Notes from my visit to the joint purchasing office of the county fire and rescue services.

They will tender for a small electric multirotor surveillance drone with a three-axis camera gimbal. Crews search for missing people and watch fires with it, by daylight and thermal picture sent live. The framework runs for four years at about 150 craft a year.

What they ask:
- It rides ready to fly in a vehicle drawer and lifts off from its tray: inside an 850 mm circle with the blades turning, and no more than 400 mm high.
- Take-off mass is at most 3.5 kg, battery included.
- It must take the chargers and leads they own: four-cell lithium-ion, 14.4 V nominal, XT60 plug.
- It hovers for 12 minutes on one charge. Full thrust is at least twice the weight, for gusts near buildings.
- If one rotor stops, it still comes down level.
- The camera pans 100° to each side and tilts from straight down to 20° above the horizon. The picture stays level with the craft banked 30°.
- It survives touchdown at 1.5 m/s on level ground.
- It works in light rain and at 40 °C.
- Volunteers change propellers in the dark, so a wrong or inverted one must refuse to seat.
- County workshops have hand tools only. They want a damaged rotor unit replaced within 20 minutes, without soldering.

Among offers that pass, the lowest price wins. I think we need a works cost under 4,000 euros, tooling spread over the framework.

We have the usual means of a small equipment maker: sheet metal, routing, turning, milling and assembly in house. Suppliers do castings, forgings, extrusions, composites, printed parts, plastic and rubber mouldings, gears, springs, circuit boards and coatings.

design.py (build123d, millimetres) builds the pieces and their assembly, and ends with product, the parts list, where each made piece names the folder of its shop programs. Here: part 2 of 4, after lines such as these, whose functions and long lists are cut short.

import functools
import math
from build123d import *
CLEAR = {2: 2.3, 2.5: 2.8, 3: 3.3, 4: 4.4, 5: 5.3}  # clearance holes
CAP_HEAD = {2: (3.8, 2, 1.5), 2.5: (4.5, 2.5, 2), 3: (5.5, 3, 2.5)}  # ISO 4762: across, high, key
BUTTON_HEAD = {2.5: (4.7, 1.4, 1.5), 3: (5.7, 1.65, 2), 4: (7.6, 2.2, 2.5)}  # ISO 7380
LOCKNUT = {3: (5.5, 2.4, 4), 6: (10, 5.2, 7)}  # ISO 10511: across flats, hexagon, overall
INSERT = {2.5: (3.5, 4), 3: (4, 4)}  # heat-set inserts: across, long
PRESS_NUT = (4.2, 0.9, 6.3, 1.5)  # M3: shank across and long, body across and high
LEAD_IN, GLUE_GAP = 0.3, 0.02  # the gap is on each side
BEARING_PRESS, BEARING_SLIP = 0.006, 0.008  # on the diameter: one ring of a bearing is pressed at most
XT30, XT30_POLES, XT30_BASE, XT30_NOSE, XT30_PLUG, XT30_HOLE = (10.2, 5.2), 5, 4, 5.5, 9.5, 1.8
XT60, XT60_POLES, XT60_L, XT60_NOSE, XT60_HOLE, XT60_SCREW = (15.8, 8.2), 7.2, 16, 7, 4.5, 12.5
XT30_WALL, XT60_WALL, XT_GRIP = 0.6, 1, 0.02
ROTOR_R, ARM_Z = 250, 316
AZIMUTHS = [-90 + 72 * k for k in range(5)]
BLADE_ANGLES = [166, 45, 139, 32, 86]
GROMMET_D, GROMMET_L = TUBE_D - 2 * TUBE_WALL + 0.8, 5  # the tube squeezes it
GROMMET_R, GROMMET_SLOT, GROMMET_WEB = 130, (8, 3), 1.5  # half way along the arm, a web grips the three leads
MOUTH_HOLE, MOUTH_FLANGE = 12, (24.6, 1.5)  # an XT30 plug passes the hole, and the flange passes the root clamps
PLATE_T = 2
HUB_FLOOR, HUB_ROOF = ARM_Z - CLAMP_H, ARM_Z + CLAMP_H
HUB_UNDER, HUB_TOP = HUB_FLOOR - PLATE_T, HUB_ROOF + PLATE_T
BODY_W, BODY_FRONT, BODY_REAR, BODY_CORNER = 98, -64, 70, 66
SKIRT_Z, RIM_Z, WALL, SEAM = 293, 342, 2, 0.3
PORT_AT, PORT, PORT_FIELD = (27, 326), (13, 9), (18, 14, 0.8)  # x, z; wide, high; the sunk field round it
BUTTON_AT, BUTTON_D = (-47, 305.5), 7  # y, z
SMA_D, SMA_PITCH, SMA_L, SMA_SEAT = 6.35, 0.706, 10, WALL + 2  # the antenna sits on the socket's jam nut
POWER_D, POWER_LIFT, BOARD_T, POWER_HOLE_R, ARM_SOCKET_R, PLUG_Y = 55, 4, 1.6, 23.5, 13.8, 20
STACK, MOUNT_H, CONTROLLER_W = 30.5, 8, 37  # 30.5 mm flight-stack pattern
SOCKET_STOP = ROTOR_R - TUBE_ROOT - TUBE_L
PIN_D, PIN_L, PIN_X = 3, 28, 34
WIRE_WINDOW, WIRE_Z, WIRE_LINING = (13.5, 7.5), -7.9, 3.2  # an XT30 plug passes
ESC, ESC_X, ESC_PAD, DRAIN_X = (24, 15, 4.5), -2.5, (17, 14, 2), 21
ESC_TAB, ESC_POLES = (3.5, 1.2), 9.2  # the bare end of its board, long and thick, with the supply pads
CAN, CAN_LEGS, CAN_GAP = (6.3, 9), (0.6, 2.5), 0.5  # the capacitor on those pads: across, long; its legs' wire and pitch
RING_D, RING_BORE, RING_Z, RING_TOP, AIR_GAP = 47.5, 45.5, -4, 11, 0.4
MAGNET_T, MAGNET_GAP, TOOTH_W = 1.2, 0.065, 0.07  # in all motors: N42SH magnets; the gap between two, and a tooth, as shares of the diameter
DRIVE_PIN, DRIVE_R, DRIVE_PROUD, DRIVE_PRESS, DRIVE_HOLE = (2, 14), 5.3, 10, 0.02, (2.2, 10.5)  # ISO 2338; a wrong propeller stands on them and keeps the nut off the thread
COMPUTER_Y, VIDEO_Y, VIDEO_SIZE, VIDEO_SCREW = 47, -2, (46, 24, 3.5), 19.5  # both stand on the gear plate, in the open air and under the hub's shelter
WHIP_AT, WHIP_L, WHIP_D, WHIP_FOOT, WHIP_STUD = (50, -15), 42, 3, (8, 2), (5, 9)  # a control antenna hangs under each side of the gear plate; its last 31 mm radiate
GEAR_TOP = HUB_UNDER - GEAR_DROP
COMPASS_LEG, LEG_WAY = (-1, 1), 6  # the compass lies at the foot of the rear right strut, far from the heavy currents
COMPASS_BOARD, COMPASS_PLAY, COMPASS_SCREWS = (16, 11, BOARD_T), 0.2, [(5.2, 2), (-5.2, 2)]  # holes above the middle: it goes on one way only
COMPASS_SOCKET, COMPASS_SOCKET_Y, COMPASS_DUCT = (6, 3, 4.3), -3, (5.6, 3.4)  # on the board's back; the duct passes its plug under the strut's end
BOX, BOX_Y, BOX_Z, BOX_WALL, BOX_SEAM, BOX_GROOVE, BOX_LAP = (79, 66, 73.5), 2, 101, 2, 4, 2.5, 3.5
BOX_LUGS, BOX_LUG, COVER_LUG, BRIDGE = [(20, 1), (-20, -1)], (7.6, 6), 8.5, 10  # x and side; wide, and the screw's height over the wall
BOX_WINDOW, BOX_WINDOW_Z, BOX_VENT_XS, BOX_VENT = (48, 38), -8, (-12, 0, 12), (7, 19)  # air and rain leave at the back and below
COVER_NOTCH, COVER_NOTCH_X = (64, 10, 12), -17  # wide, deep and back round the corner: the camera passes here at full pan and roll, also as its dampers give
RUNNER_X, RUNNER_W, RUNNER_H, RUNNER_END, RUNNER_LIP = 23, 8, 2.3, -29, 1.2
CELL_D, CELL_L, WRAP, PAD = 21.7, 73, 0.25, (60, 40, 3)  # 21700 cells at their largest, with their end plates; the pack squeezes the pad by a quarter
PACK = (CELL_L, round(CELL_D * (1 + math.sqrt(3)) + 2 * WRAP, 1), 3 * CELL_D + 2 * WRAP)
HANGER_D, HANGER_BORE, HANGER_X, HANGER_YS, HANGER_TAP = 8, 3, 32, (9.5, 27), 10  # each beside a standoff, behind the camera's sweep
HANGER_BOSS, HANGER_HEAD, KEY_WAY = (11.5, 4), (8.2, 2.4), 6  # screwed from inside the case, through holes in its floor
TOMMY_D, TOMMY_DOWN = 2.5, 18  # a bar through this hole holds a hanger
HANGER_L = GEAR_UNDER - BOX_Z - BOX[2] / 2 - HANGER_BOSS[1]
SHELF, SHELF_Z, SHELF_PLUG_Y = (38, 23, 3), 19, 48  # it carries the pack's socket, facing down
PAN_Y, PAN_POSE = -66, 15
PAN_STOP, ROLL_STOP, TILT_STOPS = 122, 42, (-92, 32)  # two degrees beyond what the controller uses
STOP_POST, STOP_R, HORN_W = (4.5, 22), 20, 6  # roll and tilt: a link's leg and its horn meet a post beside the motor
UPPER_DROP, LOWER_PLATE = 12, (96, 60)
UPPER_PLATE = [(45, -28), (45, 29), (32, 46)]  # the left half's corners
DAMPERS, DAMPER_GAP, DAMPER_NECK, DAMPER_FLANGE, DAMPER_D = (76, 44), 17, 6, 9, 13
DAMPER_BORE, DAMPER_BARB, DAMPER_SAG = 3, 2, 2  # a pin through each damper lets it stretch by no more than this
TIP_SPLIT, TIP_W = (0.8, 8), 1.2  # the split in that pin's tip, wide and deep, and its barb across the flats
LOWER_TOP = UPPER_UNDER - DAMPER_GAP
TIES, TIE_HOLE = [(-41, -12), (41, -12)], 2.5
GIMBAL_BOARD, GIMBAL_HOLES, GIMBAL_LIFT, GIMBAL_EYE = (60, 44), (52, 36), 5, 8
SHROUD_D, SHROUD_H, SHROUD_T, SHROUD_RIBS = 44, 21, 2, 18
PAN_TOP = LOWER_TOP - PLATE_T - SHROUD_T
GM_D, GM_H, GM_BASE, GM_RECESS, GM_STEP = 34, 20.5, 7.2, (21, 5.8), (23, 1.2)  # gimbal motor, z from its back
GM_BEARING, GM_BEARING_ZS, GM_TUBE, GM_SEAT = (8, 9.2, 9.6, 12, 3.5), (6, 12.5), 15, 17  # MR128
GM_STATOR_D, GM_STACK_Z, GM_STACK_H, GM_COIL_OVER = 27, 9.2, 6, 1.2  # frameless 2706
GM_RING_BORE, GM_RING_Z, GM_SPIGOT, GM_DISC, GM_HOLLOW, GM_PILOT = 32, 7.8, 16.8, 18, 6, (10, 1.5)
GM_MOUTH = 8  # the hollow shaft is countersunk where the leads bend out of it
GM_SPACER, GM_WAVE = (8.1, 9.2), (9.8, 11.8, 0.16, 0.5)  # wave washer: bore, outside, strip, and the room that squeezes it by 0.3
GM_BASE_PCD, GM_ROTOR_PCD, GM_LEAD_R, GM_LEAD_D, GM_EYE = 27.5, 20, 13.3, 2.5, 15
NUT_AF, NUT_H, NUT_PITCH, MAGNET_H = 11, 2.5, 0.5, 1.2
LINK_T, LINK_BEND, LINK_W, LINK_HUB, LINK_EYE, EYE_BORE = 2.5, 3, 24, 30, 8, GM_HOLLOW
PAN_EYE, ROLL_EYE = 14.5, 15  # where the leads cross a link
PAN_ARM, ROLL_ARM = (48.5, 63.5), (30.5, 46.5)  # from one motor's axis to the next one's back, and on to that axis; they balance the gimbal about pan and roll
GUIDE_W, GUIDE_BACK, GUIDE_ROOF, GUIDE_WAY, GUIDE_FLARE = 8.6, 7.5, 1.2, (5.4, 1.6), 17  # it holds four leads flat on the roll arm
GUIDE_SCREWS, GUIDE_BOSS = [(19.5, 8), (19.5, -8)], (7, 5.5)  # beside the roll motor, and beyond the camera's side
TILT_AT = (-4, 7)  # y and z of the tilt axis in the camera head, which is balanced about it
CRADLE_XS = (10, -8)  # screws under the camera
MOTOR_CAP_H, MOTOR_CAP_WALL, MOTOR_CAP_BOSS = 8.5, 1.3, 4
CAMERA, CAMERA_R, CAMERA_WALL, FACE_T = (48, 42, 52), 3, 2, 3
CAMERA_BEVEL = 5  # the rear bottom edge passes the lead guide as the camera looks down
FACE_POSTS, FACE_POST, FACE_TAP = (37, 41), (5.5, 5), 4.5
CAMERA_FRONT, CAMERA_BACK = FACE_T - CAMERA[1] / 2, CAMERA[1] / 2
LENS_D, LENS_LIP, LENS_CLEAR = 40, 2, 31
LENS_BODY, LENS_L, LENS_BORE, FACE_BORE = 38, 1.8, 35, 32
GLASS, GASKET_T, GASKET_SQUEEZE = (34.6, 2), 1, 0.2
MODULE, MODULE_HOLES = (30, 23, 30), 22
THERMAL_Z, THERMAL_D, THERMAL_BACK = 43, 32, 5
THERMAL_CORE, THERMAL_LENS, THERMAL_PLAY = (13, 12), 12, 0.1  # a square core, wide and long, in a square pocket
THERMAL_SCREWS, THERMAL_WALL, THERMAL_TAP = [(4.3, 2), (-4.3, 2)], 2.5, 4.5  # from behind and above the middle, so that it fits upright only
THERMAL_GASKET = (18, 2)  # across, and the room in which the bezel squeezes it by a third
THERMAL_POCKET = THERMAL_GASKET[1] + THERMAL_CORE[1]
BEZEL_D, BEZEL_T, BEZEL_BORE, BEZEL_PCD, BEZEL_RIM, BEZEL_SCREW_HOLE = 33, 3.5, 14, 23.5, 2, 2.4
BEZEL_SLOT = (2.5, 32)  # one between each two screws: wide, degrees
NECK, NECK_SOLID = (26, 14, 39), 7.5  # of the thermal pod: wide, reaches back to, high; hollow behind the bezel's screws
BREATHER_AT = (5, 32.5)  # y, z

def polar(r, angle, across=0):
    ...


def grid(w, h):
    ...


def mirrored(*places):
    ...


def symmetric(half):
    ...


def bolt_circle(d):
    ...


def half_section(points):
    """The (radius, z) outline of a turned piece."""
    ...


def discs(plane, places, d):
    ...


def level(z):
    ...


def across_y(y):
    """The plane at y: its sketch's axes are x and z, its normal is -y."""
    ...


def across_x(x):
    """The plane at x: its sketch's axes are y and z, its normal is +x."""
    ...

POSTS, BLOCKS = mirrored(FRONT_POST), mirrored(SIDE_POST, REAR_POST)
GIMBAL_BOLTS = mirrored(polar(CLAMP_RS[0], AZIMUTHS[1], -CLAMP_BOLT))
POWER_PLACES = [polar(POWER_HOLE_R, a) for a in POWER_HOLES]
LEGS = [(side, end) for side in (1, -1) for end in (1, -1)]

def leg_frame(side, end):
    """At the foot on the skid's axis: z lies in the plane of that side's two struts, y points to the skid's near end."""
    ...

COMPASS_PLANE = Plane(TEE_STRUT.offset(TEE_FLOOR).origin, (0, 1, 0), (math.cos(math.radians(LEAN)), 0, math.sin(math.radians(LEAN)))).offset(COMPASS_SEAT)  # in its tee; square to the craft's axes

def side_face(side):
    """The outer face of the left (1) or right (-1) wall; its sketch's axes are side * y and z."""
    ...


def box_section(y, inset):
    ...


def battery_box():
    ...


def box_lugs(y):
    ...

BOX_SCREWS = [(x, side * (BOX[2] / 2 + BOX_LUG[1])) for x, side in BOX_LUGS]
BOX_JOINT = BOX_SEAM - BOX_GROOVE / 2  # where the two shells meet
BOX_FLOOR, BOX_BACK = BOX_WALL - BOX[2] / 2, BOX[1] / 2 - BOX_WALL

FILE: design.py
def make_battery_case():
    """Two runners reach forward under the whole pack, and their lips keep it in while the cover is off."""
    hangers, top, lap = mirrored(*[(HANGER_X, y) for y in HANGER_YS]), BOX_FLOOR + RUNNER_H, BOX_JOINT - BOX_LAP
    with BuildPart() as p:
        add(battery_box())
        split(bisect_by=across_y(BOX_JOINT + BOX_GROOVE), keep=Keep.BOTTOM)
        extrude(box_section(BOX_JOINT + BOX_GROOVE, BOX_WALL / 2 + 0.05), BOX_GROOVE + BOX_LAP)
        extrude(box_section(BOX_JOINT + BOX_GROOVE, BOX_WALL), BOX_GROOVE + BOX_LAP, mode=Mode.SUBTRACT)
        extrude(box_lugs(BOX_JOINT), -BOX_GROOVE - 5)
        extrude(discs(across_y(BOX_JOINT), BOX_SCREWS, INSERT[3][0]), -BOX_GROOVE - 5, mode=Mode.SUBTRACT)
        with BuildSketch(across_x(RUNNER_X), across_x(-RUNNER_X)):
            Polygon((BOX_BACK, top), (RUNNER_END + 3.5, top), (RUNNER_END + 3, top + RUNNER_LIP), (RUNNER_END + 2, top + RUNNER_LIP), (RUNNER_END, top - 0.5),
                    (RUNNER_END, BOX_FLOOR + SEAM), (lap, BOX_FLOOR + SEAM), (lap, BOX_FLOOR), (BOX_BACK, BOX_FLOOR), align=None)
        extrude(amount=RUNNER_W / 2, both=True)
        with BuildSketch(level(BOX[2] / 2 - 1)):  # a rib for each two hangers
            with Locations(*mirrored((HANGER_X, sum(HANGER_YS) / 2))):
                SlotCenterToCenter(HANGER_YS[1] - HANGER_YS[0], HANGER_BOSS[0], rotation=90)
        extrude(amount=HANGER_BOSS[1] + 1)
        with Locations(Plane(origin=(0, 0, -BOX_FLOOR), x_dir=(-1, 0, 0), z_dir=(0, 0, -1))):
            with Locations(*hangers):
                CounterBoreHole(CLEAR[4] / 2, HANGER_HEAD[0] / 2, HANGER_HEAD[1], BOX_WALL + HANGER_BOSS[1])
        extrude(discs(level(BOX_FLOOR), hangers, KEY_WAY), -BOX_WALL, mode=Mode.SUBTRACT)
        with BuildSketch(across_y(BOX_BACK)):  # the pack's leads and plug come out here
            with Locations((0, BOX_WINDOW_Z)):
                RectangleRounded(*BOX_WINDOW, 6)
        extrude(amount=-BOX_WALL, mode=Mode.SUBTRACT)
        with BuildSketch(level(SHELF_Z)):
            with Locations((0, BOX[1] / 2)):
                Rectangle(*SHELF[:2], align=(Align.CENTER, Align.MIN))
            with Locations((0, SHELF_PLUG_Y)):
                RectangleRounded(XT60[0] + 0.5, XT60[1] + 0.5, 1.8, mode=Mode.SUBTRACT)
            with Locations(*mirrored((XT60_SCREW, SHELF_PLUG_Y))):
                Circle(CLEAR[2.5] / 2, mode=Mode.SUBTRACT)
        extrude(amount=SHELF[2])
        with BuildSketch(*[across_x(s * (SHELF[0] - BOX_WALL) / 2) for s in (1, -1)]):  # gussets
            with Locations((BOX[1] / 2, SHELF_Z + SHELF[2])):
                Polygon((0, 0), (SHELF[1], 0), (SHELF[1], 1), (0, 13), align=None)
        extrude(amount=BOX_WALL / 2, both=True)
    return p.part


def make_battery_cover():
    """Open above for cooling air. An insert in each lug keeps its thumb screw captive."""
    with BuildPart() as p:
        add(battery_box())
        split(bisect_by=across_y(BOX_JOINT), keep=Keep.TOP)
        extrude(box_lugs(BOX_JOINT), COVER_LUG)
        extrude(box_section(BOX_JOINT, BOX_WALL / 2 - 0.15), BOX_LAP + SEAM, mode=Mode.SUBTRACT)
        extrude(discs(across_y(BOX_JOINT), BOX_SCREWS, INSERT[3][0]), COVER_LUG, mode=Mode.SUBTRACT)
        with BuildSketch():
            with Locations((0, -BOX_BACK)):
                RectangleRounded(BOX[0] - 2 * BOX_WALL - 1, BOX_BACK + BOX_JOINT - BRIDGE, 1.5, align=(Align.CENTER, Align.MIN))
        extrude(amount=BOX[2], mode=Mode.SUBTRACT)
        with BuildSketch(across_y(-BOX[1] / 2)):
            with Locations((COVER_NOTCH_X, BOX[2] / 2)):
                RectangleRounded(COVER_NOTCH[0], 2 * COVER_NOTCH[1], 5)
        extrude(amount=-COVER_NOTCH[2], mode=Mode.SUBTRACT)
    return p.part


def make_battery_pad():
    with BuildPart() as p:
        with BuildSketch():
            RectangleRounded(*PAD[:2], 4)
        extrude(amount=PAD[2])
    return p.part


def make_battery_hanger():
    with BuildPart() as p:
        Cylinder(HANGER_D / 2, HANGER_L, align=(Align.CENTER, Align.CENTER, Align.MIN))
        chamfer(p.edges().filter_by(GeomType.CIRCLE), LEAD_IN)
        Hole(HANGER_BORE / 2)
        with Locations(*[Plane(f) for f in p.faces().filter_by(Axis.Z)]):
            Hole(4 / 2, HANGER_TAP)
        extrude(discs(Plane.XZ, [(0, HANGER_L - TOMMY_DOWN)], TOMMY_D), HANGER_D, both=True, mode=Mode.SUBTRACT)
    return p.part


# ---- Gimbal
def from_pan(*places):
    return [(x, y - PAN_Y) for x, y in places]


def motor_eye(toward):
    """A motor's plugs pass the eye, and its lead then slips into the slot."""
    with BuildSketch() as s:
        Circle(GM_EYE / 2)
        SlotCenterPoint((0, toward * GM_LEAD_R / 2), (0, toward * GM_LEAD_R), CLEAR[3])
    return s.sketch


def make_upper_gimbal_plate():
    """A driver reaches its front screws through the lower plate's slots, and its rear ones behind that plate."""
    with BuildPart() as p:
        with BuildSketch() as outline:
            Polygon(*symmetric(UPPER_PLATE), align=None)
            fillet(outline.vertices(), 8)
            with GridLocations(*DAMPERS, 2, 2):
                Circle(DAMPER_NECK / 2, mode=Mode.SUBTRACT)
            with Locations(*from_pan(*POSTS, *GIMBAL_BOLTS)):
                Circle(CLEAR[3] / 2, mode=Mode.SUBTRACT)
            with Locations(*TIES):
                Circle(TIE_HOLE / 2, mode=Mode.SUBTRACT)
            with Locations((0, -15)):
                SlotOverall(32, 12, mode=Mode.SUBTRACT)
            with Locations((0, 30)):
                SlotOverall(42, 18, mode=Mode.SUBTRACT)
            with Locations((0, 5.5)):  # over the board's sockets
                RectangleRounded(GIMBAL_BOARD[0], 19, 4, mode=Mode.SUBTRACT)
        extrude(amount=PLATE_T)
    return p.part


def make_lower_gimbal_plate():
    with BuildPart() as p:
        with BuildSketch():
            RectangleRounded(*LOWER_PLATE, 8)
            with GridLocations(*DAMPERS, 2, 2):
                Circle(DAMPER_NECK / 2, mode=Mode.SUBTRACT)
            with GridLocations(*GIMBAL_HOLES, 2, 2):
                Circle(CLEAR[3] / 2, mode=Mode.SUBTRACT)
            with Locations(*bolt_circle(GM_BASE_PCD)):
                Circle(CLEAR[2.5] / 2, mode=Mode.SUBTRACT)
            add(motor_eye(1), mode=Mode.SUBTRACT)
            with Locations(*TIES):
                Circle(TIE_HOLE / 2, mode=Mode.SUBTRACT)
            with Locations(*from_pan(*POSTS)):
                SlotOverall(18, 9, rotation=90, mode=Mode.SUBTRACT)
        extrude(amount=PLATE_T)
    return p.part


def make_pan_shroud():
    """The pan motor's back lies at z = 0, the motor toward +z. The pan arm's edges meet the lug at the ends of its swing."""
    r, rim, flank = SHROUD_D / 2, SHROUD_H - SHROUD_T, 180 - PAN_STOP
    apex = LINK_W / 2 / math.sin(math.radians(flank))
    with BuildPart() as p:
        revolve(half_section([(0, -SHROUD_T), (r - 2, -SHROUD_T), (r - 2, 4), (r, 7), (r, rim - 2), (r - 2, rim), (r - 3.5, rim),
                              (r - 3.5, rim - 1.5), (r - 2, rim - 3), (r - 2, 7.5), (r - 4, 4.5), (r - 4, 0), (0, 0)]), Axis.Z)
        with BuildSketch(level(8.5)):  # vents
            with PolarLocations(r - 1, SHROUD_RIBS):
                Rectangle(4, 3)
        extrude(amount=rim - 12, mode=Mode.SUBTRACT)
        with BuildSketch(level(rim - 2)):
            Polygon((0, apex), *[(s * r * math.tan(math.radians(flank)), apex + r) for s in (1, -1)], align=None)
            Circle(r, mode=Mode.INTERSECT)
            Circle(r - 3.5, mode=Mode.SUBTRACT)
        extrude(amount=GM_H + LINK_T - rim + 2)
        extrude(discs(Plane.XY, bolt_circle(GM_BASE_PCD), CLEAR[2.5]), -SHROUD_T, mode=Mode.SUBTRACT)
        extrude(motor_eye(-1), -SHROUD_T, mode=Mode.SUBTRACT)
    return p.part


GM_TOP = GM_BEARING_ZS[1] + GM_BEARING[4]


def gimbal_base_outside():
    tube = GM_TUBE / 2 - GLUE_GAP
    return [(tube - LEAD_IN, GM_TOP), (tube, GM_TOP - LEAD_IN), (tube, GM_STACK_Z), (GM_SEAT / 2, GM_STACK_Z), (GM_SEAT / 2, GM_BASE),
            (GM_D / 2 - LEAD_IN, GM_BASE), (GM_D / 2, GM_BASE - LEAD_IN), (GM_D / 2, 0)]


def gimbal_base_bores():
    """From the back, where the bearing is pressed in, and from the front, where it slides on a wave washer."""
    seat, slide, rib = (GM_BEARING[3] - BEARING_PRESS) / 2, (GM_BEARING[3] + BEARING_SLIP) / 2, GM_BEARING[3] / 2 - 0.8
    deep, spring = GM_BEARING_ZS[0] + GM_BEARING[4], GM_BEARING_ZS[1] - GM_WAVE[3]
    return ([(GM_STEP[0] / 2, 0), (GM_STEP[0] / 2, GM_STEP[1]), (GM_RECESS[0] / 2, GM_STEP[1]), (GM_RECESS[0] / 2, GM_RECESS[1]),
             (seat + LEAD_IN, GM_RECESS[1]), (seat, GM_RECESS[1] + LEAD_IN), (seat, deep), (rib, deep)],
            [(slide + LEAD_IN, GM_TOP), (slide, GM_TOP - LEAD_IN), (slide, spring), (rib, spring)])


def make_gimbal_base():
    back, front = gimbal_base_bores()
    with BuildPart() as p:
        revolve(half_section([*gimbal_base_outside(), *back, *reversed(front)]), Axis.Z)
        extrude(discs(Plane.XY, bolt_circle(GM_BASE_PCD), 2.5), GM_BASE, mode=Mode.SUBTRACT)
        extrude(discs(Plane.XY, [(0, -GM_LEAD_R)], GM_LEAD_D), GM_BASE, mode=Mode.SUBTRACT)
    return p.part


GM_SHAFT_END = GM_BEARING_ZS[0] - NUT_H


def gimbal_rotor_outside():
    shaft, spigot = (GM_BEARING[0] - BEARING_SLIP) / 2, GM_RING_BORE / 2 - GLUE_GAP
    return [(shaft - LEAD_IN, GM_SHAFT_END), (shaft, GM_SHAFT_END + LEAD_IN), (shaft, GM_TOP), (GM_BEARING[1] / 2, GM_TOP), (GM_BEARING[1] / 2, GM_SPIGOT),
            (spigot - LEAD_IN, GM_SPIGOT), (spigot, GM_SPIGOT + LEAD_IN), (spigot, GM_DISC), (GM_D / 2, GM_DISC), (GM_D / 2, GM_H - 0.5), (GM_D / 2 - 0.5, GM_H),
            (GM_PILOT[0] / 2, GM_H), (GM_PILOT[0] / 2, GM_H + GM_PILOT[1] - LEAD_IN), (GM_PILOT[0] / 2 - LEAD_IN, GM_H + GM_PILOT[1])]


def make_gimbal_rotor():
    with BuildPart() as p:
        revolve(half_section([(GM_HOLLOW / 2, GM_SHAFT_END), *gimbal_rotor_outside(), (GM_HOLLOW / 2, GM_H + GM_PILOT[1])]), Axis.Z)
        with Locations((0, 0, GM_H + GM_PILOT[1])):
            CounterSinkHole(GM_HOLLOW / 2, GM_MOUTH / 2, GM_PILOT[1], 90)
        extrude(discs(level(GM_SPIGOT), bolt_circle(GM_ROTOR_PCD), 2.5), GM_H, mode=Mode.SUBTRACT)
    return p.part


def make_ring_nut():
    """Its nose clamps both inner rings and their spacer against the rotor's shoulder."""
    with BuildPart() as p:
        with BuildSketch(level(GM_SHAFT_END)):
            RegularPolygon(NUT_AF / 2, 6, major_radius=False)
        extrude(amount=NUT_H - 0.5)
        extrude(discs(level(GM_SHAFT_END), [(0, 0)], GM_BEARING[1]), NUT_H)
        Hole(GM_BEARING[0] / 2)
    return p.part


def stop_angles(leg_meets, horn_meets):
    """Where a stop post and a link's horn stand, from that link's leg at rest."""
    aside = lambda wide: math.copysign(math.degrees(math.asin((wide + STOP_POST[0]) / 2 / STOP_R)), leg_meets)
    post = leg_meets + aside(LINK_W)
    return post, post - horn_meets + aside(HORN_W)


(ROLL_POST, ROLL_HORN), (TILT_POST, TILT_HORN) = stop_angles(ROLL_STOP, -ROLL_STOP), stop_angles(*TILT_STOPS)
STOP_PLACES = [polar(STOP_R, ROLL_POST), polar(STOP_R, 180 + TILT_POST)]  # about the roll and the tilt motor


def motor_seat(post):
    """The end of a link that carries a motor and its stop post: its outline, and what is cut from it."""
    x, y = post[0], -post[1]
    with BuildSketch() as outline:
        Circle(GM_D / 2)
        SlotCenterPoint((x / 2, y / 2), (x, y), 8)
    with BuildSketch() as holes:
        add(motor_eye(1))
        with Locations(*bolt_circle(GM_BASE_PCD), (x, y)):
            Circle(CLEAR[2.5] / 2)
    return outline.sketch, holes.sketch


def link(reach, rise, end, end_holes, eye=None, horn=None, screws=()):
    """A bent link. Its first leg lies on a rotor, about the origin; its second stands at x = reach, with its end about the height rise."""
    outer = LINK_BEND + LINK_T
    with BuildPart() as p:
        with BuildSketch():
            Circle(LINK_HUB / 2)
            Rectangle(reach - LINK_BEND, LINK_W, align=(Align.MIN, Align.CENTER))
            if horn:
                SlotCenterPoint(polar(STOP_R / 2, horn), polar(STOP_R, horn), HORN_W)
            Circle(GM_PILOT[0] / 2 + 0.15, mode=Mode.SUBTRACT)
            with Locations(*bolt_circle(GM_ROTOR_PCD), *screws):
                Circle(CLEAR[2.5] / 2, mode=Mode.SUBTRACT)
        extrude(amount=LINK_T)
        revolve(p.faces().sort_by(Axis.X)[-1], Axis((reach - LINK_BEND, 0, outer), (0, -1, 0)), 90)
        with BuildSketch(across_x(reach)):
            with Locations((0, outer)):
                Rectangle(LINK_W, rise - outer, align=(Align.CENTER, Align.MIN))
            with Locations((0, rise)):
                add(end)
                add(end_holes, mode=Mode.SUBTRACT)
            if eye:
                with Locations((0, eye)):
                    Circle(LINK_EYE / 2, mode=Mode.SUBTRACT)
        extrude(amount=LINK_T)
    return p.part


CRADLE = (CAMERA[2] / 2 + TILT_AT[1], LINK_T + CAMERA[0] / 2 - CRADLE_XS[1])


def make_pan_arm():
    return link(*PAN_ARM, *motor_seat(STOP_PLACES[0]), PAN_EYE)


def make_roll_arm():
    return link(*ROLL_ARM, *motor_seat(STOP_PLACES[1]), ROLL_EYE, ROLL_HORN, GUIDE_SCREWS)


def make_lead_guide():
    """It lies on the roll arm, about the roll axis, and keeps the leads from the hollow shaft under its roof until they are past the camera."""
    (x, y), (wide, high), (boss, top) = GUIDE_SCREWS[0], GUIDE_WAY, GUIDE_BOSS
    with BuildPart() as p:
        with BuildSketch():
            with Locations((-GUIDE_BACK, 0)):
                RectangleRounded(GUIDE_BACK + x, GUIDE_W, 2, align=(Align.MIN, Align.CENTER))
        extrude(amount=high + GUIDE_ROOF)
        with BuildSketch():
            with Locations((x, 0)):
                SlotCenterToCenter(2 * y, boss, rotation=90)
        extrude(amount=top)
        with BuildSketch(Plane.XZ):  # the way for the leads curves up at its end
            with BuildLine():
                Polyline((GUIDE_FLARE, high), (-GM_MOUTH / 2, high), (-GM_MOUTH / 2, 0), (x + boss, 0), (x + boss, top), (GUIDE_FLARE + top - high, top))
                TangentArc((GUIDE_FLARE, high), (GUIDE_FLARE + top - high, top), tangent=(1, 0))
            make_face()
        extrude(amount=wide / 2, both=True, mode=Mode.SUBTRACT)
        extrude(discs(Plane.XY, GUIDE_SCREWS, INSERT[2.5][0]), top, mode=Mode.SUBTRACT)
    return p.part


def make_cradle():
    return link(*CRADLE, discs(Plane.XY, [(0, 0)], LINK_W), discs(Plane.XY, [(0, CRADLE_XS[1] - x) for x in CRADLE_XS], CLEAR[2.5]), horn=TILT_HORN)


def make_motor_cap():
    """It covers the leads behind a motor; they come in at +y."""
    r, inner = GM_D / 2, GM_D / 2 - MOTOR_CAP_WALL
    with BuildPart() as p:
        Cylinder(r, MOTOR_CAP_H, align=(Align.CENTER, Align.CENTER, Align.MIN))
        fillet(p.edges().group_by(Axis.Z)[-1], 2)
        with BuildSketch():
            Circle(inner)
            with PolarLocations(GM_BASE_PCD / 2 + 3, 4, 45):
                SlotCenterToCenter(6, 8, mode=Mode.SUBTRACT)
            with Locations((0, r)):
                Rectangle(LINK_EYE, 6)
        extrude(amount=MOTOR_CAP_H - MOTOR_CAP_WALL, mode=Mode.SUBTRACT)
        with BuildSketch(level(MOTOR_CAP_BOSS)):
            with PolarLocations(GM_BASE_PCD / 2 + 3, 4, 45):
                SlotCenterToCenter(6, 5.4)
        extrude(amount=MOTOR_CAP_H, mode=Mode.SUBTRACT)
        extrude(discs(Plane.XY, bolt_circle(GM_BASE_PCD), CLEAR[2.5]), MOTOR_CAP_BOSS, mode=Mode.SUBTRACT)
        extrude(discs(level(MOTOR_CAP_H), [(0, 0)], 14), -0.4, mode=Mode.SUBTRACT)
    return p.part


def camera_outline(y, inset=0):
    with BuildSketch(across_y(y)) as s:
        RectangleRounded(CAMERA[0] - 2 * inset, CAMERA[2] - 2 * inset, CAMERA_R - inset)
    return s.sketch


def make_camera_housing():
    """About its middle; the lens looks along -y."""
    floor, r, deep = -CAMERA[2] / 2, THERMAL_D / 2, CAMERA_BACK - CAMERA_FRONT
    with BuildPart() as p:
        extrude(camera_outline(CAMERA_BACK), deep)
        chamfer(p.faces().sort_by(Axis.Y)[-1].edges(), 1.2)
        with BuildSketch(across_x(0)):  # neck of the thermal pod
            Polygon((CAMERA_FRONT, -floor - 1), (NECK[1] + 4, -floor - 1), (NECK[1], NECK[2] - 3), (NECK[1] - 5, NECK[2]), (CAMERA_FRONT, NECK[2]), align=None)
        extrude(amount=NECK[0] / 2, both=True)
        with BuildSketch(level(THERMAL_Z)):  # the pod tapers so as to pass under the pan motor
            with BuildLine():
                Polyline((0, THERMAL_BACK), (0, CAMERA_FRONT), (r, CAMERA_FRONT), (r, CAMERA_FRONT + 6))
                Spline((r, CAMERA_FRONT + 6), (r - 3.2, -3), (r / 2, THERMAL_BACK - 2.2), (0, THERMAL_BACK), tangents=[(0, 1), (-1, 0)])
            make_face()
        revolve(axis=Axis((0, 0, THERMAL_Z), (0, 1, 0)))
        with BuildSketch(across_y(CAMERA_FRONT)):
            RectangleRounded(CAMERA[0] - 2 * CAMERA_WALL, CAMERA[2] - 2 * CAMERA_WALL, 1)
            with GridLocations(FACE_POSTS[0] + 3, FACE_POSTS[1] + 3, 2, 2):
                RectangleRounded(11, 11, 4, mode=Mode.SUBTRACT)
        extrude(amount=CAMERA_WALL - deep, mode=Mode.SUBTRACT)
        for size, reach, mode in ((CAMERA_BEVEL + CAMERA_WALL * math.sqrt(2), CAMERA[0] / 2 - CAMERA_R, Mode.ADD), (CAMERA_BEVEL, CAMERA[0], Mode.SUBTRACT)):
            with BuildSketch(across_x(0)):  # the bevel, and the wall behind it
                Polygon((CAMERA_BACK - size, floor), (CAMERA_BACK, floor), (CAMERA_BACK, floor + size), align=None)
            extrude(amount=reach, both=True, mode=mode)
        with BuildSketch(across_x(0)):  # inside of the neck
            front, roof = CAMERA_FRONT + NECK_SOLID, NECK[2] - CAMERA_WALL
            Polygon((front, -floor - 3), (NECK[1] + 2, -floor - 3), (NECK[1] - 1.8, roof - 2), (NECK[1] - 5.5, roof), (1, roof), (1, roof - 4), (front, roof - 4), align=None)
        extrude(amount=NECK[0] / 2 - CAMERA_WALL, both=True, mode=Mode.SUBTRACT)
        extrude(discs(level(floor + 1), [(x, TILT_AT[0]) for x in CRADLE_XS], 7.5), 4.5)
        extrude(discs(level(floor), [(x, TILT_AT[0]) for x in CRADLE_XS], INSERT[2.5][0]), 5.5, mode=Mode.SUBTRACT)
        extrude(discs(across_y(CAMERA_FRONT), grid(*FACE_POSTS), FACE_POST[0] + 0.3), -FACE_POST[1], mode=Mode.SUBTRACT)
        with Locations(Plane(origin=(0, CAMERA_BACK, 0), x_dir=(1, 0, 0), z_dir=(0, 1, 0))):
            with GridLocations(*FACE_POSTS, 2, 2):
                CounterBoreHole(CLEAR[2] / 2, 2.3, deep - FACE_POST[1] - 2.5, deep)
            with GridLocations(MODULE_HOLES, MODULE_HOLES, 2, 2):
                Hole(CLEAR[2] / 2, CAMERA_WALL)
        side = across_x(CAMERA[0] / 2).shift_origin((CAMERA[0] / 2, *TILT_AT))
        extrude(discs(side, bolt_circle(GM_ROTOR_PCD), 5.3), -CAMERA_WALL, mode=Mode.SUBTRACT)  # heads of the cradle's screws
        extrude(discs(side, [(0, 0)], GM_HOLLOW + 1), -CAMERA_WALL, mode=Mode.SUBTRACT)
        extrude(discs(across_y(CAMERA_FRONT), [(0, THERMAL_Z)], THERMAL_GASKET[0] + 0.3), -THERMAL_GASKET[1], mode=Mode.SUBTRACT)
        with BuildSketch(across_y(CAMERA_FRONT)):  # pocket for the thermal core, and a groove for its plug
            with Locations((0, THERMAL_Z)):
                RectangleRounded(THERMAL_CORE[0] + 2 * THERMAL_PLAY, THERMAL_CORE[0] + 2 * THERMAL_PLAY, 1.3)
            with Locations((0, THERMAL_Z - THERMAL_CORE[0] / 2)):
                RectangleRounded(5, 4, 1)
        extrude(amount=-THERMAL_POCKET, mode=Mode.SUBTRACT)
        behind, screws = across_y(CAMERA_FRONT + THERMAL_POCKET), [(x, THERMAL_Z + z) for x, z in THERMAL_SCREWS]
        extrude(discs(behind, screws, CLEAR[2]), -THERMAL_WALL, mode=Mode.SUBTRACT)
        extrude(discs(behind.offset(-THERMAL_WALL), screws, 4.6), -THERMAL_POCKET, mode=Mode.SUBTRACT)
        extrude(discs(across_y(CAMERA_FRONT), [(x, THERMAL_Z + z) for x, z in bolt_circle(BEZEL_PCD)], 1.8), -6, mode=Mode.SUBTRACT)
        extrude(discs(level(THERMAL_Z), [(0, CAMERA_FRONT + 10.5)], 6), -THERMAL_Z, mode=Mode.SUBTRACT)  # thermal camera's lead
        extrude(discs(across_x(NECK[0] / 2), [BREATHER_AT], 6.2), -7, mode=Mode.SUBTRACT)
    return p.part

def make_camera_face():
    """Its back lies at z = 0, its posts toward +z."""
    with BuildPart() as p:
        with BuildSketch():
            RectangleRounded(CAMERA[0], CAMERA[2], CAMERA_R)
            Circle(FACE_BORE / 2, mode=Mode.SUBTRACT)
        extrude(amount=-FACE_T)
        extrude(discs(level(-FACE_T), [(0, 0)], LENS_BODY), GLASS[1], mode=Mode.SUBTRACT)
        extrude(discs(Plane.XY, grid(*FACE_POSTS), FACE_POST[0]), FACE_POST[1])
        extrude(discs(level(FACE_POST[1]), grid(*FACE_POSTS), 2), -FACE_TAP, mode=Mode.SUBTRACT)
    return p.part


def lens_ring_profile():
    """Outside and inside. The flange bears at z = 0, level with the window's front, and so sets the gasket's squeeze."""
    body, lip = LENS_BODY / 2 - GLUE_GAP, GASKET_T - GASKET_SQUEEZE
    return ([(LENS_D / 2 - 0.5, LENS_LIP), (LENS_D / 2, LENS_LIP - 0.5), (LENS_D / 2, 0), (body, 0), (body, -LENS_L)],
            [(LENS_CLEAR / 2 + 0.5, LENS_LIP), (LENS_CLEAR / 2, LENS_LIP - 0.5), (LENS_CLEAR / 2, lip), (LENS_BORE / 2, lip),
             (LENS_BORE / 2, LEAD_IN - LENS_L), (LENS_BORE / 2 + LEAD_IN, -LENS_L)])


def make_lens_ring():
    outside, inside = lens_ring_profile()
    with BuildPart() as p:
        revolve(half_section([*outside, *reversed(inside)]), Axis.Z)
    return p.part


def make_lens_gasket():
    with BuildPart() as p:
        with BuildSketch():
            Circle(GLASS[0] / 2)
            Circle(LENS_CLEAR / 2, mode=Mode.SUBTRACT)
        extrude(amount=GASKET_T)
    return p.part


def make_thermal_gasket():
    with BuildPart() as p:
        with BuildSketch():
            Circle(THERMAL_GASKET[0] / 2)
            Circle(THERMAL_LENS / 2, mode=Mode.SUBTRACT)
        extrude(amount=PAD[2])
    return p.part


def bezel_profile():
    r = BEZEL_D / 2
    return ([(r - 0.6, BEZEL_T), (r, BEZEL_T - 0.6), (r, 0)],
            [(r - BEZEL_RIM, BEZEL_T), (r - BEZEL_RIM, BEZEL_T / 2), (BEZEL_BORE / 2 + 0.8, BEZEL_T / 2), (BEZEL_BORE / 2, BEZEL_T / 2 - 0.8), (BEZEL_BORE / 2, 0)])


def bezel_slots():
    with BuildSketch() as s:
        for a in range(0, 360, 90):
            SlotArc(Edge.make_circle(BEZEL_PCD / 2, start_angle=a - BEZEL_SLOT[1] / 2, end_angle=a + BEZEL_SLOT[1] / 2), BEZEL_SLOT[0])
    return s.sketch


def make_thermal_bezel():
    outside, inside = bezel_profile()
    with BuildPart() as p:
        revolve(half_section([*outside, *reversed(inside)]), Axis.Z)
        extrude(discs(Plane.XY, bolt_circle(BEZEL_PCD), BEZEL_SCREW_HOLE), BEZEL_T, mode=Mode.SUBTRACT)
        extrude(bezel_slots(), BEZEL_T, mode=Mode.SUBTRACT)
    return p.part


# ---- Boards
def make_power_board():
    with BuildPart() as p:
        with BuildSketch():
            Circle(POWER_D / 2)
            with Locations(*POWER_PLACES):
                Circle(3.2 / 2, mode=Mode.SUBTRACT)
            with Locations(*mirrored((XT60_POLES / 2, PLUG_Y))):
                Circle(XT60_HOLE / 2, mode=Mode.SUBTRACT)
            with Locations(*[polar(ARM_SOCKET_R, a, s * XT30_POLES / 2) for a in AZIMUTHS for s in (1, -1)]):
                Circle(XT30_HOLE / 2, mode=Mode.SUBTRACT)
        extrude(amount=BOARD_T)
    return p.part


def make_gimbal_board():
    with BuildPart() as p:
        with BuildSketch():
            RectangleRounded(*GIMBAL_BOARD, 3)
            Circle(GIMBAL_EYE / 2, mode=Mode.SUBTRACT)
            with GridLocations(*GIMBAL_HOLES, 2, 2):
                Circle(3.2 / 2, mode=Mode.SUBTRACT)
        extrude(amount=BOARD_T)
    return p.part


# ---- Bought parts
def hexagon(z, flats):
    with BuildSketch(level(z)) as s:
        RegularPolygon(flats / 2, 6, major_radius=False)
    return s.sketch


def shank(d, length):
    return [(d / 2, 0), (d / 2, 0.12 * d - length), (0.38 * d, -length), (0, -length)]


@functools.cache
def make_cap_screw(d, length):
    across, high, key = CAP_HEAD[d]
    with BuildPart() as p:
        revolve(half_section([(0, high), (across / 2 - 0.25, high), (across / 2, high - 0.25), (across / 2, 0), *shank(d, length)]), Axis.Z)
        extrude(hexagon(high, key), -0.55 * high, mode=Mode.SUBTRACT)
    return p.part


@functools.cache
def make_button_screw(d, length):
    across, high, key = BUTTON_HEAD[d]
    with BuildPart() as p:
        with BuildSketch(Plane.XZ):
            with BuildLine():
                Polyline((across / 2, 0.15 * high), (across / 2, 0), *shank(d, length), (0, high), (0.22 * across, high))
                RadiusArc((0.22 * across, high), (across / 2, 0.15 * high), 0.6 * across)
            make_face()
        revolve(axis=Axis.Z)
        extrude(hexagon(high, key), -0.6 * high, mode=Mode.SUBTRACT)
    return p.part


def make_bezel_screw():
    with BuildPart() as p:
        revolve(half_section([(0, 1.8), (1.4, 1.8), (2.1, 1.05), (2.1, 0), (1.1, 0), (1.1, -4.7), (0.2, -6.5), (0, -6.5)]), Axis.Z)
        with Locations((0, 0, 1.8)):
            Box(2.2, 0.5, 1.6, mode=Mode.SUBTRACT)
            Box(0.5, 2.2, 1.6, mode=Mode.SUBTRACT)
    return p.part


def make_grub_screw():
    with BuildPart() as p:
        revolve(half_section([(0, 0), *shank(3, 6)]), Axis.Z)
        extrude(hexagon(0, 1.5), -2, mode=Mode.SUBTRACT)
    return p.part


def make_locknut(d):
    flats, high, overall = LOCKNUT[d]
    with BuildPart() as p:
        extrude(hexagon(0, flats), high)
        extrude(discs(level(high), [(0, 0)], 0.94 * flats), overall - high, taper=15)
        Hole(d / 2)
    return p.part


@functools.cache
def make_sleeve(bore, outside, z0, z1):
    """Washers, spacers, inserts and bearing rings."""
    with BuildPart() as p:
        revolve(half_section([(bore / 2, z0), (outside / 2, z0), (outside / 2, z1), (bore / 2, z1)]), Axis.Z)
    return p.part


@functools.cache
def make_bearing_ring(bore, outside, width, inner):
    with BuildPart() as p:
        add(make_sleeve(bore, outside, 0, width))
        chamfer(p.edges().filter_by(GeomType.CIRCLE).group_by(SortBy.RADIUS)[0 if inner else -1], 0.2)
    return p.part


def make_wave_washer(bore, outside, strip, room):
    """Three waves, drawn as the bearing presses them."""
    with BuildPart() as wave:
        for a in range(0, 121, 15):
            with BuildSketch(Plane.XZ.rotated((0, 0, a))):
                with Locations((bore / 2, (room - strip) * (1 - math.cos(math.radians(3 * a))) / 2)):
                    Rectangle((outside - bore) / 2, strip, align=Align.MIN)
        loft(ruled=True)
    with BuildPart() as p:
        with PolarLocations(0, 3):
            add(wave.part)
    return p.part


def make_insert(d):
    return make_sleeve(d, INSERT[d][0], -INSERT[d][1], 0)


@functools.cache
def make_press_nut():
    shank_d, shank_l, body_d, body_h = PRESS_NUT
    with BuildPart() as p:
        revolve(half_section([(3 / 2, -shank_l), (shank_d / 2, -shank_l), (shank_d / 2, 0), (body_d / 2, 0), (body_d / 2, body_h), (3 / 2, body_h)]), Axis.Z)
    return p.part


def make_cross_pin():
    """ISO 8752: 3.4 across when free, drawn as its hole closes it."""
    r, bore = PIN_D / 2 + 0.03, PIN_D / 2 - 0.6
    with BuildPart() as p:
        revolve(half_section([(bore, 0), (r - LEAD_IN, 0), (r, 0.6), (r, PIN_L - 0.6), (r - LEAD_IN, PIN_L), (bore, PIN_L)]), Axis.Z)
        Box(PIN_D, 0.3, PIN_L, align=(Align.MIN, Align.CENTER, Align.MIN), mode=Mode.SUBTRACT)
    return p.part


def make_standoff(length, stud=0):
    with BuildPart() as p:
        extrude(hexagon(0, 5.5), length)
        if stud:
            extrude(discs(level(length), [(0, 0)], 3), stud)
        extrude(discs(Plane.XY, [(0, 0)], 3), length - (3 if stud else 0), mode=Mode.SUBTRACT)
    return p.part


def make_drive_pin():
    with BuildPart() as p:
        Cylinder(DRIVE_PIN[0] / 2, DRIVE_PIN[1], align=(Align.CENTER, Align.CENTER, Align.MIN))
        chamfer(p.edges().filter_by(GeomType.CIRCLE), 0.2)
    return p.part


def make_thumb_screw():
    """Its shank is relieved, so that only the end is threaded."""
    with BuildPart() as p:
        revolve(half_section([(0, 6), (4.5, 6), (5, 5.5), (5, 1.5), (3, 1.5), (3, 0), (1.15, 0), (1.15, -7.5), (1.5, -7.5), *shank(3, 12)[1:]]), Axis.Z)
        with BuildSketch(level(1.5)):
            with PolarLocations(5.2, 12):
                Circle(0.7)
        extrude(amount=4.5, mode=Mode.SUBTRACT)
    return p.part


def make_stator(d, bore, z, high):
    """Twelve teeth on a ring."""
    with BuildPart() as p:
        with BuildSketch(level(z)):
            Circle(d / 2)
            Circle(d / 2 - 1, mode=Mode.SUBTRACT)
            with PolarLocations(d / 2, 12, 15):
                Rectangle(4, 0.045 * d, mode=Mode.SUBTRACT)
            with PolarLocations(d / 4 - 0.2, 12):
                Rectangle(d / 2 - 0.4, TOOTH_W * d)
            Circle(bore / 2 + 0.07 * d)
            Circle(bore / 2, mode=Mode.SUBTRACT)
        extrude(amount=high)
    return p.part


def make_winding(d, bore, z, high, over):
    """A coil round each tooth, joined at their roots."""
    inner, outer = bore / 2 + 0.07 * d, d / 2 - 1.3
    with BuildPart() as coil:
        with BuildSketch(across_x(inner)):
            with Locations((0, z + high / 2)):
                RectangleRounded(2 * inner * math.tan(math.radians(15)) - 0.2, high + 2 * over, over / 2)
                Rectangle(TOOTH_W * d, high, mode=Mode.SUBTRACT)
        extrude(amount=outer - inner)
    with BuildPart() as p:
        with PolarLocations(0, 12):
            add(coil.part)
        revolve(half_section([(inner + 0.5, z + high + over / 4), (inner + 2, z + high + over / 4), (inner + 2, z + high + over * 0.8), (inner + 0.5, z + high + over * 0.8)]), Axis.Z)
    return p.part


def make_magnet_ring(d, bore, z0, z1, stator_d, stack_z, stack_h):
    """A steel ring lined with fourteen magnets, and thicker behind them."""
    with BuildPart() as p:
        with BuildSketch(level(stack_z - 0.5)):
            Circle(bore / 2 + 0.2)
            Circle(stator_d / 2 + AIR_GAP, mode=Mode.SUBTRACT)
            with PolarLocations(stator_d / 2 + AIR_GAP, 14):
                Rectangle(2 * MAGNET_T, MAGNET_GAP * d, mode=Mode.SUBTRACT)
        extrude(amount=stack_h + 1)
        add(make_sleeve(bore, d, z0, z1))
    return p.part


def make_module(size, *chips):
    """A small board unit standing on z = 0, with its cans and sockets (x, y, long, wide, high) on top."""
    with BuildPart() as p:
        with BuildSketch():
            RectangleRounded(size[0], size[1], 1.5)
        extrude(amount=size[2])
        for x, y, *box in chips:
            with Locations((x, y, size[2])):
                Box(*box, align=(Align.CENTER, Align.CENTER, Align.MIN))
    return p.part


def make_speed_controller():
    with BuildPart() as p:
        add(make_module(ESC))
        with BuildSketch(Plane.XZ):
            with Locations((-ESC[0] / 2, ESC[2] / 2)):
                Rectangle(ESC_TAB[0], ESC[2], align=(Align.MIN, Align.CENTER))
                Rectangle(ESC_TAB[0], ESC_TAB[1], align=(Align.MIN, Align.CENTER), mode=Mode.SUBTRACT)
        extrude(amount=ESC[1], both=True, mode=Mode.SUBTRACT)
    return p.part


def make_capacitor():
    """Its bung lies at z = 0, its clipped legs toward -z."""
    with BuildPart() as p:
        extrude(discs(Plane.XY, [(0, 0)], CAN[0]), CAN[1])
        fillet(p.edges().filter_by(GeomType.CIRCLE), 0.5)
        extrude(discs(Plane.XY, [(0, s * CAN_LEGS[1] / 2) for s in (1, -1)], CAN_LEGS[0]), -ESC_TAB[0])
    return p.part


def make_compass():
    with BuildPart() as p:
        add(make_module(COMPASS_BOARD, (0, 0, 3, 3, 0.8)))
        with Locations((0, COMPASS_SOCKET_Y)):
            Box(*COMPASS_SOCKET, align=(Align.CENTER, Align.CENTER, Align.MAX))
        with Locations(*COMPASS_SCREWS):
            Hole(2.7 / 2)
    return p.part


def make_whip():
    """Its foot bears under the plate at z = 0; the coaxial lead leaves through the stud."""
    (flats, foot), (stud, long), r = WHIP_FOOT, WHIP_STUD, WHIP_D / 2
    with BuildPart() as p:
        extrude(hexagon(0, flats), -foot)
        revolve(half_section([(0, long), (stud / 2 - 0.5, long), (stud / 2, long - 0.5), (stud / 2, -foot), (r + 0.3, -foot - 9), (r, 3 - WHIP_L), (r / 2, -WHIP_L), (0, -WHIP_L)]), Axis.Z)
    return p.part


def make_whip_nut():
    with BuildPart() as p:
        extrude(hexagon(0, 8), 2.7)
        Hole(WHIP_STUD[0] / 2)
    return p.part


def make_flight_controller():
    with BuildPart() as p:
        add(make_module((CONTROLLER_W, CONTROLLER_W, BOARD_T), (0, 0, 12, 12, 1.6), (0, 15.5, 18, 4.5, 4), (0, -15.5, 18, 4.5, 4), (15.5, 0, 4.5, 18, 4), (-15.5, 0, 4.5, 18, 4)))
        with GridLocations(STACK, STACK, 2, 2):
            Hole(CLEAR[3] / 2)
    return p.part


def make_computer():
    with BuildPart() as p:
        add(make_module((38, 38, BOARD_T), (0, 0, 22, 22, 2.5), *[(x, 0, 1.2, 22, 7) for x in range(-10, 11, 4)], (0, 16.5, 16, 4.5, 4), (0, -16.5, 16, 4.5, 4)))
        with GridLocations(STACK, STACK, 2, 2):
            Hole(CLEAR[3] / 2)
    return p.part


def make_video_link():
    with BuildPart() as p:
        add(make_module(VIDEO_SIZE, *[(0, y, 30, 1.2, 8) for y in range(-9, 10, 3)]))
        with Locations(*mirrored((VIDEO_SCREW, 0))):
            Hole(CLEAR[3] / 2)
    return p.part


def make_grommet():
    """It is slit, so that it clips round the leads and goes into the tube with them; the slit isn't drawn"""
    with BuildPart() as p:
        add(make_sleeve(GROMMET_D - 6, GROMMET_D, 0, GROMMET_L))
        chamfer(p.edges().filter_by(GeomType.CIRCLE), 0.8)
        with BuildSketch(level((GROMMET_L - GROMMET_WEB) / 2)):
            Circle(GROMMET_D / 2 - 1)
            SlotOverall(*GROMMET_SLOT, rotation=90, mode=Mode.SUBTRACT)
        extrude(amount=GROMMET_WEB)
    return p.part


def make_mouth_grommet():
    """Its flange covers the tube's sawn end, which lies at z = 0."""
    r, bore, flange, proud = GROMMET_D / 2, MOUTH_HOLE / 2, MOUTH_FLANGE[0] / 2, MOUTH_FLANGE[1]
    with BuildPart() as p:
        revolve(half_section([(bore, -proud), (flange, -proud), (flange, 0), (r, 0), (r, GROMMET_L - 0.8), (r - 0.8, GROMMET_L), (r - 2.5, GROMMET_L), (r - 2.5, proud), (bore, proud)]), Axis.Z)
        fillet(p.edges().filter_by(GeomType.CIRCLE).group_by(SortBy.RADIUS)[0], 1.2)
    return p.part


def make_window_grommet():
    """It lines the window between a motor mount's socket and its cup."""
    with BuildPart() as p:
        with BuildSketch(across_x(-SOCKET_STOP)):
            with Locations((0, WIRE_Z)):
                SlotOverall(WIRE_WINDOW[0] + 0.3, WIRE_WINDOW[1] + 0.3)
                SlotOverall(WIRE_WINDOW[0] - 1, WIRE_WINDOW[1] - 1, mode=Mode.SUBTRACT)
        extrude(amount=WIRE_LINING)
    return p.part


def make_link_grommet():
    bore, groove, lip = EYE_BORE / 2, LINK_EYE / 2, LINK_EYE / 2 + 0.8
    with BuildPart() as p:
        revolve(half_section([(bore, -1.2), (groove, -1.2), (lip, 0), (groove, 0), (groove, LINK_T), (lip, LINK_T), (groove, LINK_T + 1.2), (bore, LINK_T + 1.2)]), Axis.Z)
    return p.part


def make_damper():
    """A hollow silicone ball with a collar for each plate; the lower plate's top lies at z = 0."""
    neck, flange, bore, top = DAMPER_NECK / 2, DAMPER_FLANGE / 2, DAMPER_BORE / 2, DAMPER_GAP + PLATE_T
    low, high = -PLATE_T - DAMPER_BARB, top + DAMPER_BARB
    with BuildPart() as p:
        with BuildSketch(Plane.XZ):
            with BuildLine():
                Polyline((flange, 2), (flange, 0), (neck, 0), (neck, -PLATE_T), (neck + 0.8, -PLATE_T), (neck - 0.3, low), (bore, low), (bore, 3))
                ThreePointArc((bore, 3), (DAMPER_D / 2 - 1.6, DAMPER_GAP / 2), (bore, DAMPER_GAP - 3))
                Polyline((bore, DAMPER_GAP - 3), (bore, high), (neck - 0.3, high), (neck + 0.8, top), (neck, top), (neck, DAMPER_GAP), (flange, DAMPER_GAP), (flange, DAMPER_GAP - 2))
                ThreePointArc((flange, DAMPER_GAP - 2), (DAMPER_D / 2, DAMPER_GAP / 2), (flange, 2))
            make_face()
        revolve(axis=Axis.Z)
    return p.part


KEEPER_Z = -PLATE_T - DAMPER_BARB - DAMPER_SAG


def make_damper_pin():
    """Tight in the damper's upper neck and free in the lower one. Its head and its keeper are wider than the plates' holes; its split tip closes to pass the keeper."""
    head, tight, r, groove = DAMPER_GAP + PLATE_T + DAMPER_BARB, DAMPER_BORE / 2 + 0.1, DAMPER_BORE / 2 - 0.3, DAMPER_BORE / 2 - 0.6
    with BuildPart() as p:
        revolve(half_section([(0, head + 1), (DAMPER_FLANGE / 2, head + 1), (DAMPER_FLANGE / 2, head), (tight, head), (tight, DAMPER_GAP - 1), (r, DAMPER_GAP - 2), (r, KEEPER_Z),
                              (groove, KEEPER_Z), (groove, KEEPER_Z - 1), (r, KEEPER_Z - 1), (groove - 0.2, KEEPER_Z - 3), (0, KEEPER_Z - 3)]), Axis.Z)
        with BuildSketch(level(KEEPER_Z - 3)):
            Rectangle(TIP_SPLIT[0], DAMPER_BORE)
        extrude(amount=TIP_SPLIT[1], mode=Mode.SUBTRACT)
        with BuildSketch(level(KEEPER_Z - 3)):
            Circle(DAMPER_BORE / 2)
            Rectangle(DAMPER_BORE, TIP_W, mode=Mode.SUBTRACT)
        extrude(amount=2, mode=Mode.SUBTRACT)
    return p.part


def make_battery_pack():
    """Eight shrink-wrapped cells in columns of three, two and three. Fuse and protection lie over and under the middle one; the leads are sealed into the back."""
    with BuildPart() as p:
        with BuildSketch(Plane.YZ):
            RectangleRounded(*PACK[1:], CELL_D / 2 + WRAP)
        extrude(amount=PACK[0] / 2, both=True)
        fillet(p.faces().filter_by(Axis.X).edges(), 1.5)
    return p.part


def keyed(size, z, inset=0):
    """Outline of an XT plug: its poles lie along x, minus at the chamfered end."""
    with BuildSketch(level(z)) as s:
        Rectangle(size[0] - 2 * inset, size[1] - 2 * inset)
        chamfer(s.vertices().group_by(Axis.X)[-1], size[1] / 4)
    return s.sketch


def make_battery_socket():
    """Its flange bears under the shelf at z = 0; a cover hides the solder cups."""
    with BuildPart() as p:
        with BuildSketch():
            SlotOverall(2 * XT60_SCREW + 7, XT60[1] + 3)
        extrude(amount=-4)
        with BuildSketch():
            RectangleRounded(*XT60, 1.8)
        extrude(amount=XT60_L - 4)
        extrude(discs(Plane.XY, mirrored((XT60_SCREW, 0)), 2.5), -4, mode=Mode.SUBTRACT)
        extrude(keyed(XT60, -4, XT60_WALL), XT60_NOSE, mode=Mode.SUBTRACT)
    return p.part


def make_board_socket():
    """It hangs under the power board, whose underside lies at z = 0."""
    with BuildPart() as p:
        extrude(keyed(XT60, 0), -XT60_L)
        extrude(keyed(XT60, -XT60_L, XT60_WALL), XT60_NOSE, mode=Mode.SUBTRACT)
        extrude(discs(Plane.XY, mirrored((XT60_POLES / 2, 0)), XT60_HOLE - 0.2), BOARD_T + 1.5)
    return p.part


def make_battery_plug():
    """Its shoulder meets the socket at z = 0."""
    with BuildPart() as p:
        extrude(keyed(XT60, 0), -XT60_L)
        extrude(keyed(XT60, 0, XT60_WALL - XT_GRIP), XT60_NOSE)
    return p.part


def make_arm_socket():
    with BuildPart() as p:
        extrude(keyed(XT30, 0), XT30_BASE)
        extrude(keyed(XT30, XT30_BASE, XT30_WALL - XT_GRIP), XT30_NOSE)
        extrude(discs(Plane.XY, mirrored((XT30_POLES / 2, 0)), XT30_HOLE - 0.2), -BOARD_T - 1)
    return p.part


def make_arm_plug():
    with BuildPart() as p:
        extrude(keyed(XT30, XT30_BASE), XT30_PLUG)
        extrude(keyed(XT30, XT30_BASE, XT30_WALL), XT30_NOSE, mode=Mode.SUBTRACT)
    return p.part


def make_arming_button():
    """It snaps into the panel, whose face lies at z = 0."""
    r = BUTTON_D / 2
    with BuildPart() as p:
        revolve(half_section([(0, 3.5), (3, 3.3), (4.2, 2.4), (4.2, 1.2), (5, 1), (5, 0), (r, 0), (r, -WALL), (r + 0.5, -WALL), (r - 0.2, -WALL - 2.5), (r - 0.2, -9), (0, -9)]), Axis.Z)
    return p.part


def make_status_lamp():
    with BuildPart() as p:
        revolve(half_section([(0, 5.2), (1, 4.8), (1.5, 3.7), (1.5, 1), (1.9, 1), (1.9, 0), (0, 0)]), Axis.Z)
    return p.part


def make_service_port():
    """A USB-C socket behind the front panel's window; its front bears at z = 0."""
    with BuildPart() as p:
        with BuildSketch():
            RectangleRounded(PORT[0] + 3, PORT[1] + 1, 1.5)
        extrude(amount=-5)
        with BuildSketch():
            SlotOverall(8.4, 2.6)
            Rectangle(6.6, 0.7, mode=Mode.SUBTRACT)
        extrude(amount=-4, mode=Mode.SUBTRACT)
    return p.part


def make_antenna_socket():
    """SMA bulkhead, 1/4-36; its flange bears inside the panel at z = 0."""
    with BuildPart() as p:
        revolve(half_section([(0, SMA_L), (SMA_D / 2, SMA_L), (SMA_D / 2, 0), (4, 0), (4, -1.5), (1.6, -1.5), (1.6, -4), (0, -4)]), Axis.Z)
    return p.part


def make_jam_nut():
    with BuildPart() as p:
        extrude(hexagon(WALL, 8), SMA_SEAT - WALL)
        Hole(SMA_D / 2)
    return p.part


def make_antenna_nut():
    with BuildPart() as p:
        extrude(hexagon(SMA_SEAT, 8), 8)
        extrude(discs(level(SMA_SEAT), [(0, 0)], SMA_D), 7, mode=Mode.SUBTRACT)
    return p.part


def make_antenna():
    with BuildPart() as p:
        revolve(half_section([(r, SMA_SEAT + z) for r, z in ((0, 8), (2.6, 8), (2.6, 11), (1.8, 13), (1.6, 25), (0.8, 26), (0, 26))]), Axis.Z)
    return p.part


def make_encoder():
    with BuildPart() as p:
        add(make_sleeve(GM_HOLLOW + 1, GM_STEP[0] - 0.2, GM_STEP[1] - 1, GM_STEP[1]))
        with Locations((5.2, 0, GM_STEP[1])):
            Box(3, 3, 0.7, align=(Align.CENTER, Align.CENTER, Align.MIN))
    return p.part


def make_daylight_camera():
    back = CAMERA_BACK - CAMERA_WALL
    with BuildPart() as p:
        with BuildSketch(across_y(back)):
            RectangleRounded(MODULE[0], MODULE[2], 2)
        extrude(amount=MODULE[1])
        with BuildSketch(Plane.XY):  # lens barrel and front element
            with BuildLine():
                Polyline((9, CAMERA_FRONT + 5), (12.5, CAMERA_FRONT + 3), (14.5, CAMERA_FRONT + 3), (14.5, CAMERA_FRONT + 9), (11, back - MODULE[1]), (0, back - MODULE[1]), (0, CAMERA_FRONT + 2.5))
                RadiusArc((0, CAMERA_FRONT + 2.5), (9, CAMERA_FRONT + 5), -18)
            make_face()
        revolve(axis=Axis.Y)
        extrude(discs(across_y(back), grid(MODULE_HOLES, MODULE_HOLES), 2), 6, mode=Mode.SUBTRACT)
    return p.part


def make_thermal_camera():
    r = THERMAL_LENS / 2
    with BuildPart() as p:
        with BuildSketch(level(-THERMAL_POCKET)):
            RectangleRounded(THERMAL_CORE[0], THERMAL_CORE[0], 1.5)
        extrude(amount=THERMAL_CORE[1])
        revolve(half_section([(0, 1.2), (4, 0.6), (5, 1.4), (r, 1.4), (r, -THERMAL_GASKET[1]), (0, -THERMAL_GASKET[1])]), Axis.Z)
        extrude(discs(level(-THERMAL_POCKET), THERMAL_SCREWS, 2), THERMAL_TAP, mode=Mode.SUBTRACT)
    return p.part


def make_breather():
    with BuildPart() as p:
        revolve(half_section([(0, 2.5), (3.2, 2.5), (3.8, 4), (5.4, 4), (6, 3.2), (6, 0), (3, 0), (3, -6), (0, -6)]), Axis.Z)
    return p.part


def make_disc(d, high):
    with BuildPart() as p:
        extrude(discs(Plane.XY, [(0, 0)], d), high)
    return p.part


# ---- Where things sit
DOWN = Rot(180, 0, 0)
ARMS = [Pos(0, 0, ARM_Z) * Rot(0, 0, a) for a in AZIMUTHS]
PODS = [arm * Pos(ROTOR_R, 0, 0) for arm in ARMS]
BELLS = [pod * Rot(0, 0, blade - a) for pod, blade, a in zip(PODS, BLADE_ANGLES, AZIMUTHS)]
FRONT, LEFT, RIGHT = across_y(BODY_FRONT).location, side_face(1).location, side_face(-1).location
DECK_TOP = HUB_TOP + PLATE_T
POWER_Z, CONTROLLER_Z, COMPUTER_Z = HUB_FLOOR + POWER_LIFT, DECK_TOP + MOUNT_H, GEAR_TOP + GIMBAL_LIFT
ARM_SOCKETS = [Pos(0, 0, POWER_Z + BOARD_T) * Rot(0, 0, a) * Pos(ARM_SOCKET_R, 0, 0) * Rot(0, 0, -90) for a in AZIMUTHS]
GIMBAL_BOARD_Z = LOWER_TOP + GIMBAL_LIFT
BATTERY = Pos(0, BOX_Y, BOX_Z)
SOCKET, BOARD_SOCKET = BATTERY * Pos(0, SHELF_PLUG_Y, SHELF_Z), Pos(0, PLUG_Y, POWER_Z)
VIDEO, RECEIVER, GNSS = Pos(0, VIDEO_Y, GEAR_TOP), Pos(-30, -43, HUB_TOP), Pos(0, 51.5, HUB_TOP)
COMPASS = leg_frame(*COMPASS_LEG) * COMPASS_PLANE.location
PLAIN_LEGS = [leg for leg in LEGS if leg != COMPASS_LEG]


def next_motor(reach, rise):
    return Plane(origin=(reach, 0, rise), x_dir=(0, 1, 0), z_dir=(-1, 0, 0)).location


PAN = Pos(0, PAN_Y, PAN_TOP) * DOWN
PAN_OUT = PAN * Rot(0, 0, -90 - PAN_POSE)
ROLL = ROLL_OUT = PAN_OUT * Pos(0, 0, GM_H) * next_motor(*PAN_ARM)
TILT = ROLL_OUT * Pos(0, 0, GM_H) * next_motor(*ROLL_ARM)
TILT_OUT = TILT * Rot(0, 0, 180)
MOTORS, OUTPUTS = [PAN, ROLL, TILT], [PAN_OUT, ROLL_OUT, TILT_OUT]
HEAD = Pos((TILT * Pos(0, 0, GM_H + LINK_T + CAMERA[0] / 2)).position) * Rot(0, 0, PAN_POSE) * Pos(0, -TILT_AT[0], -TILT_AT[1])
GUIDE = ROLL_OUT * Pos(0, 0, GM_H + LINK_T)
FACE = HEAD * across_y(CAMERA_FRONT).location  # its z looks ahead
BACK = HEAD * Pos(0, CAMERA_BACK, 0) * Rot(-90, 0, 0)


def point(place, x=0, y=0, z=0):
    return [round(v, 3) for v in (place * Pos(x, y, z)).position]


def way(place, x=0, y=0, z=1):
    return [round(v, 6) for v in (place * Pos(x, y, z)).position - place.position]
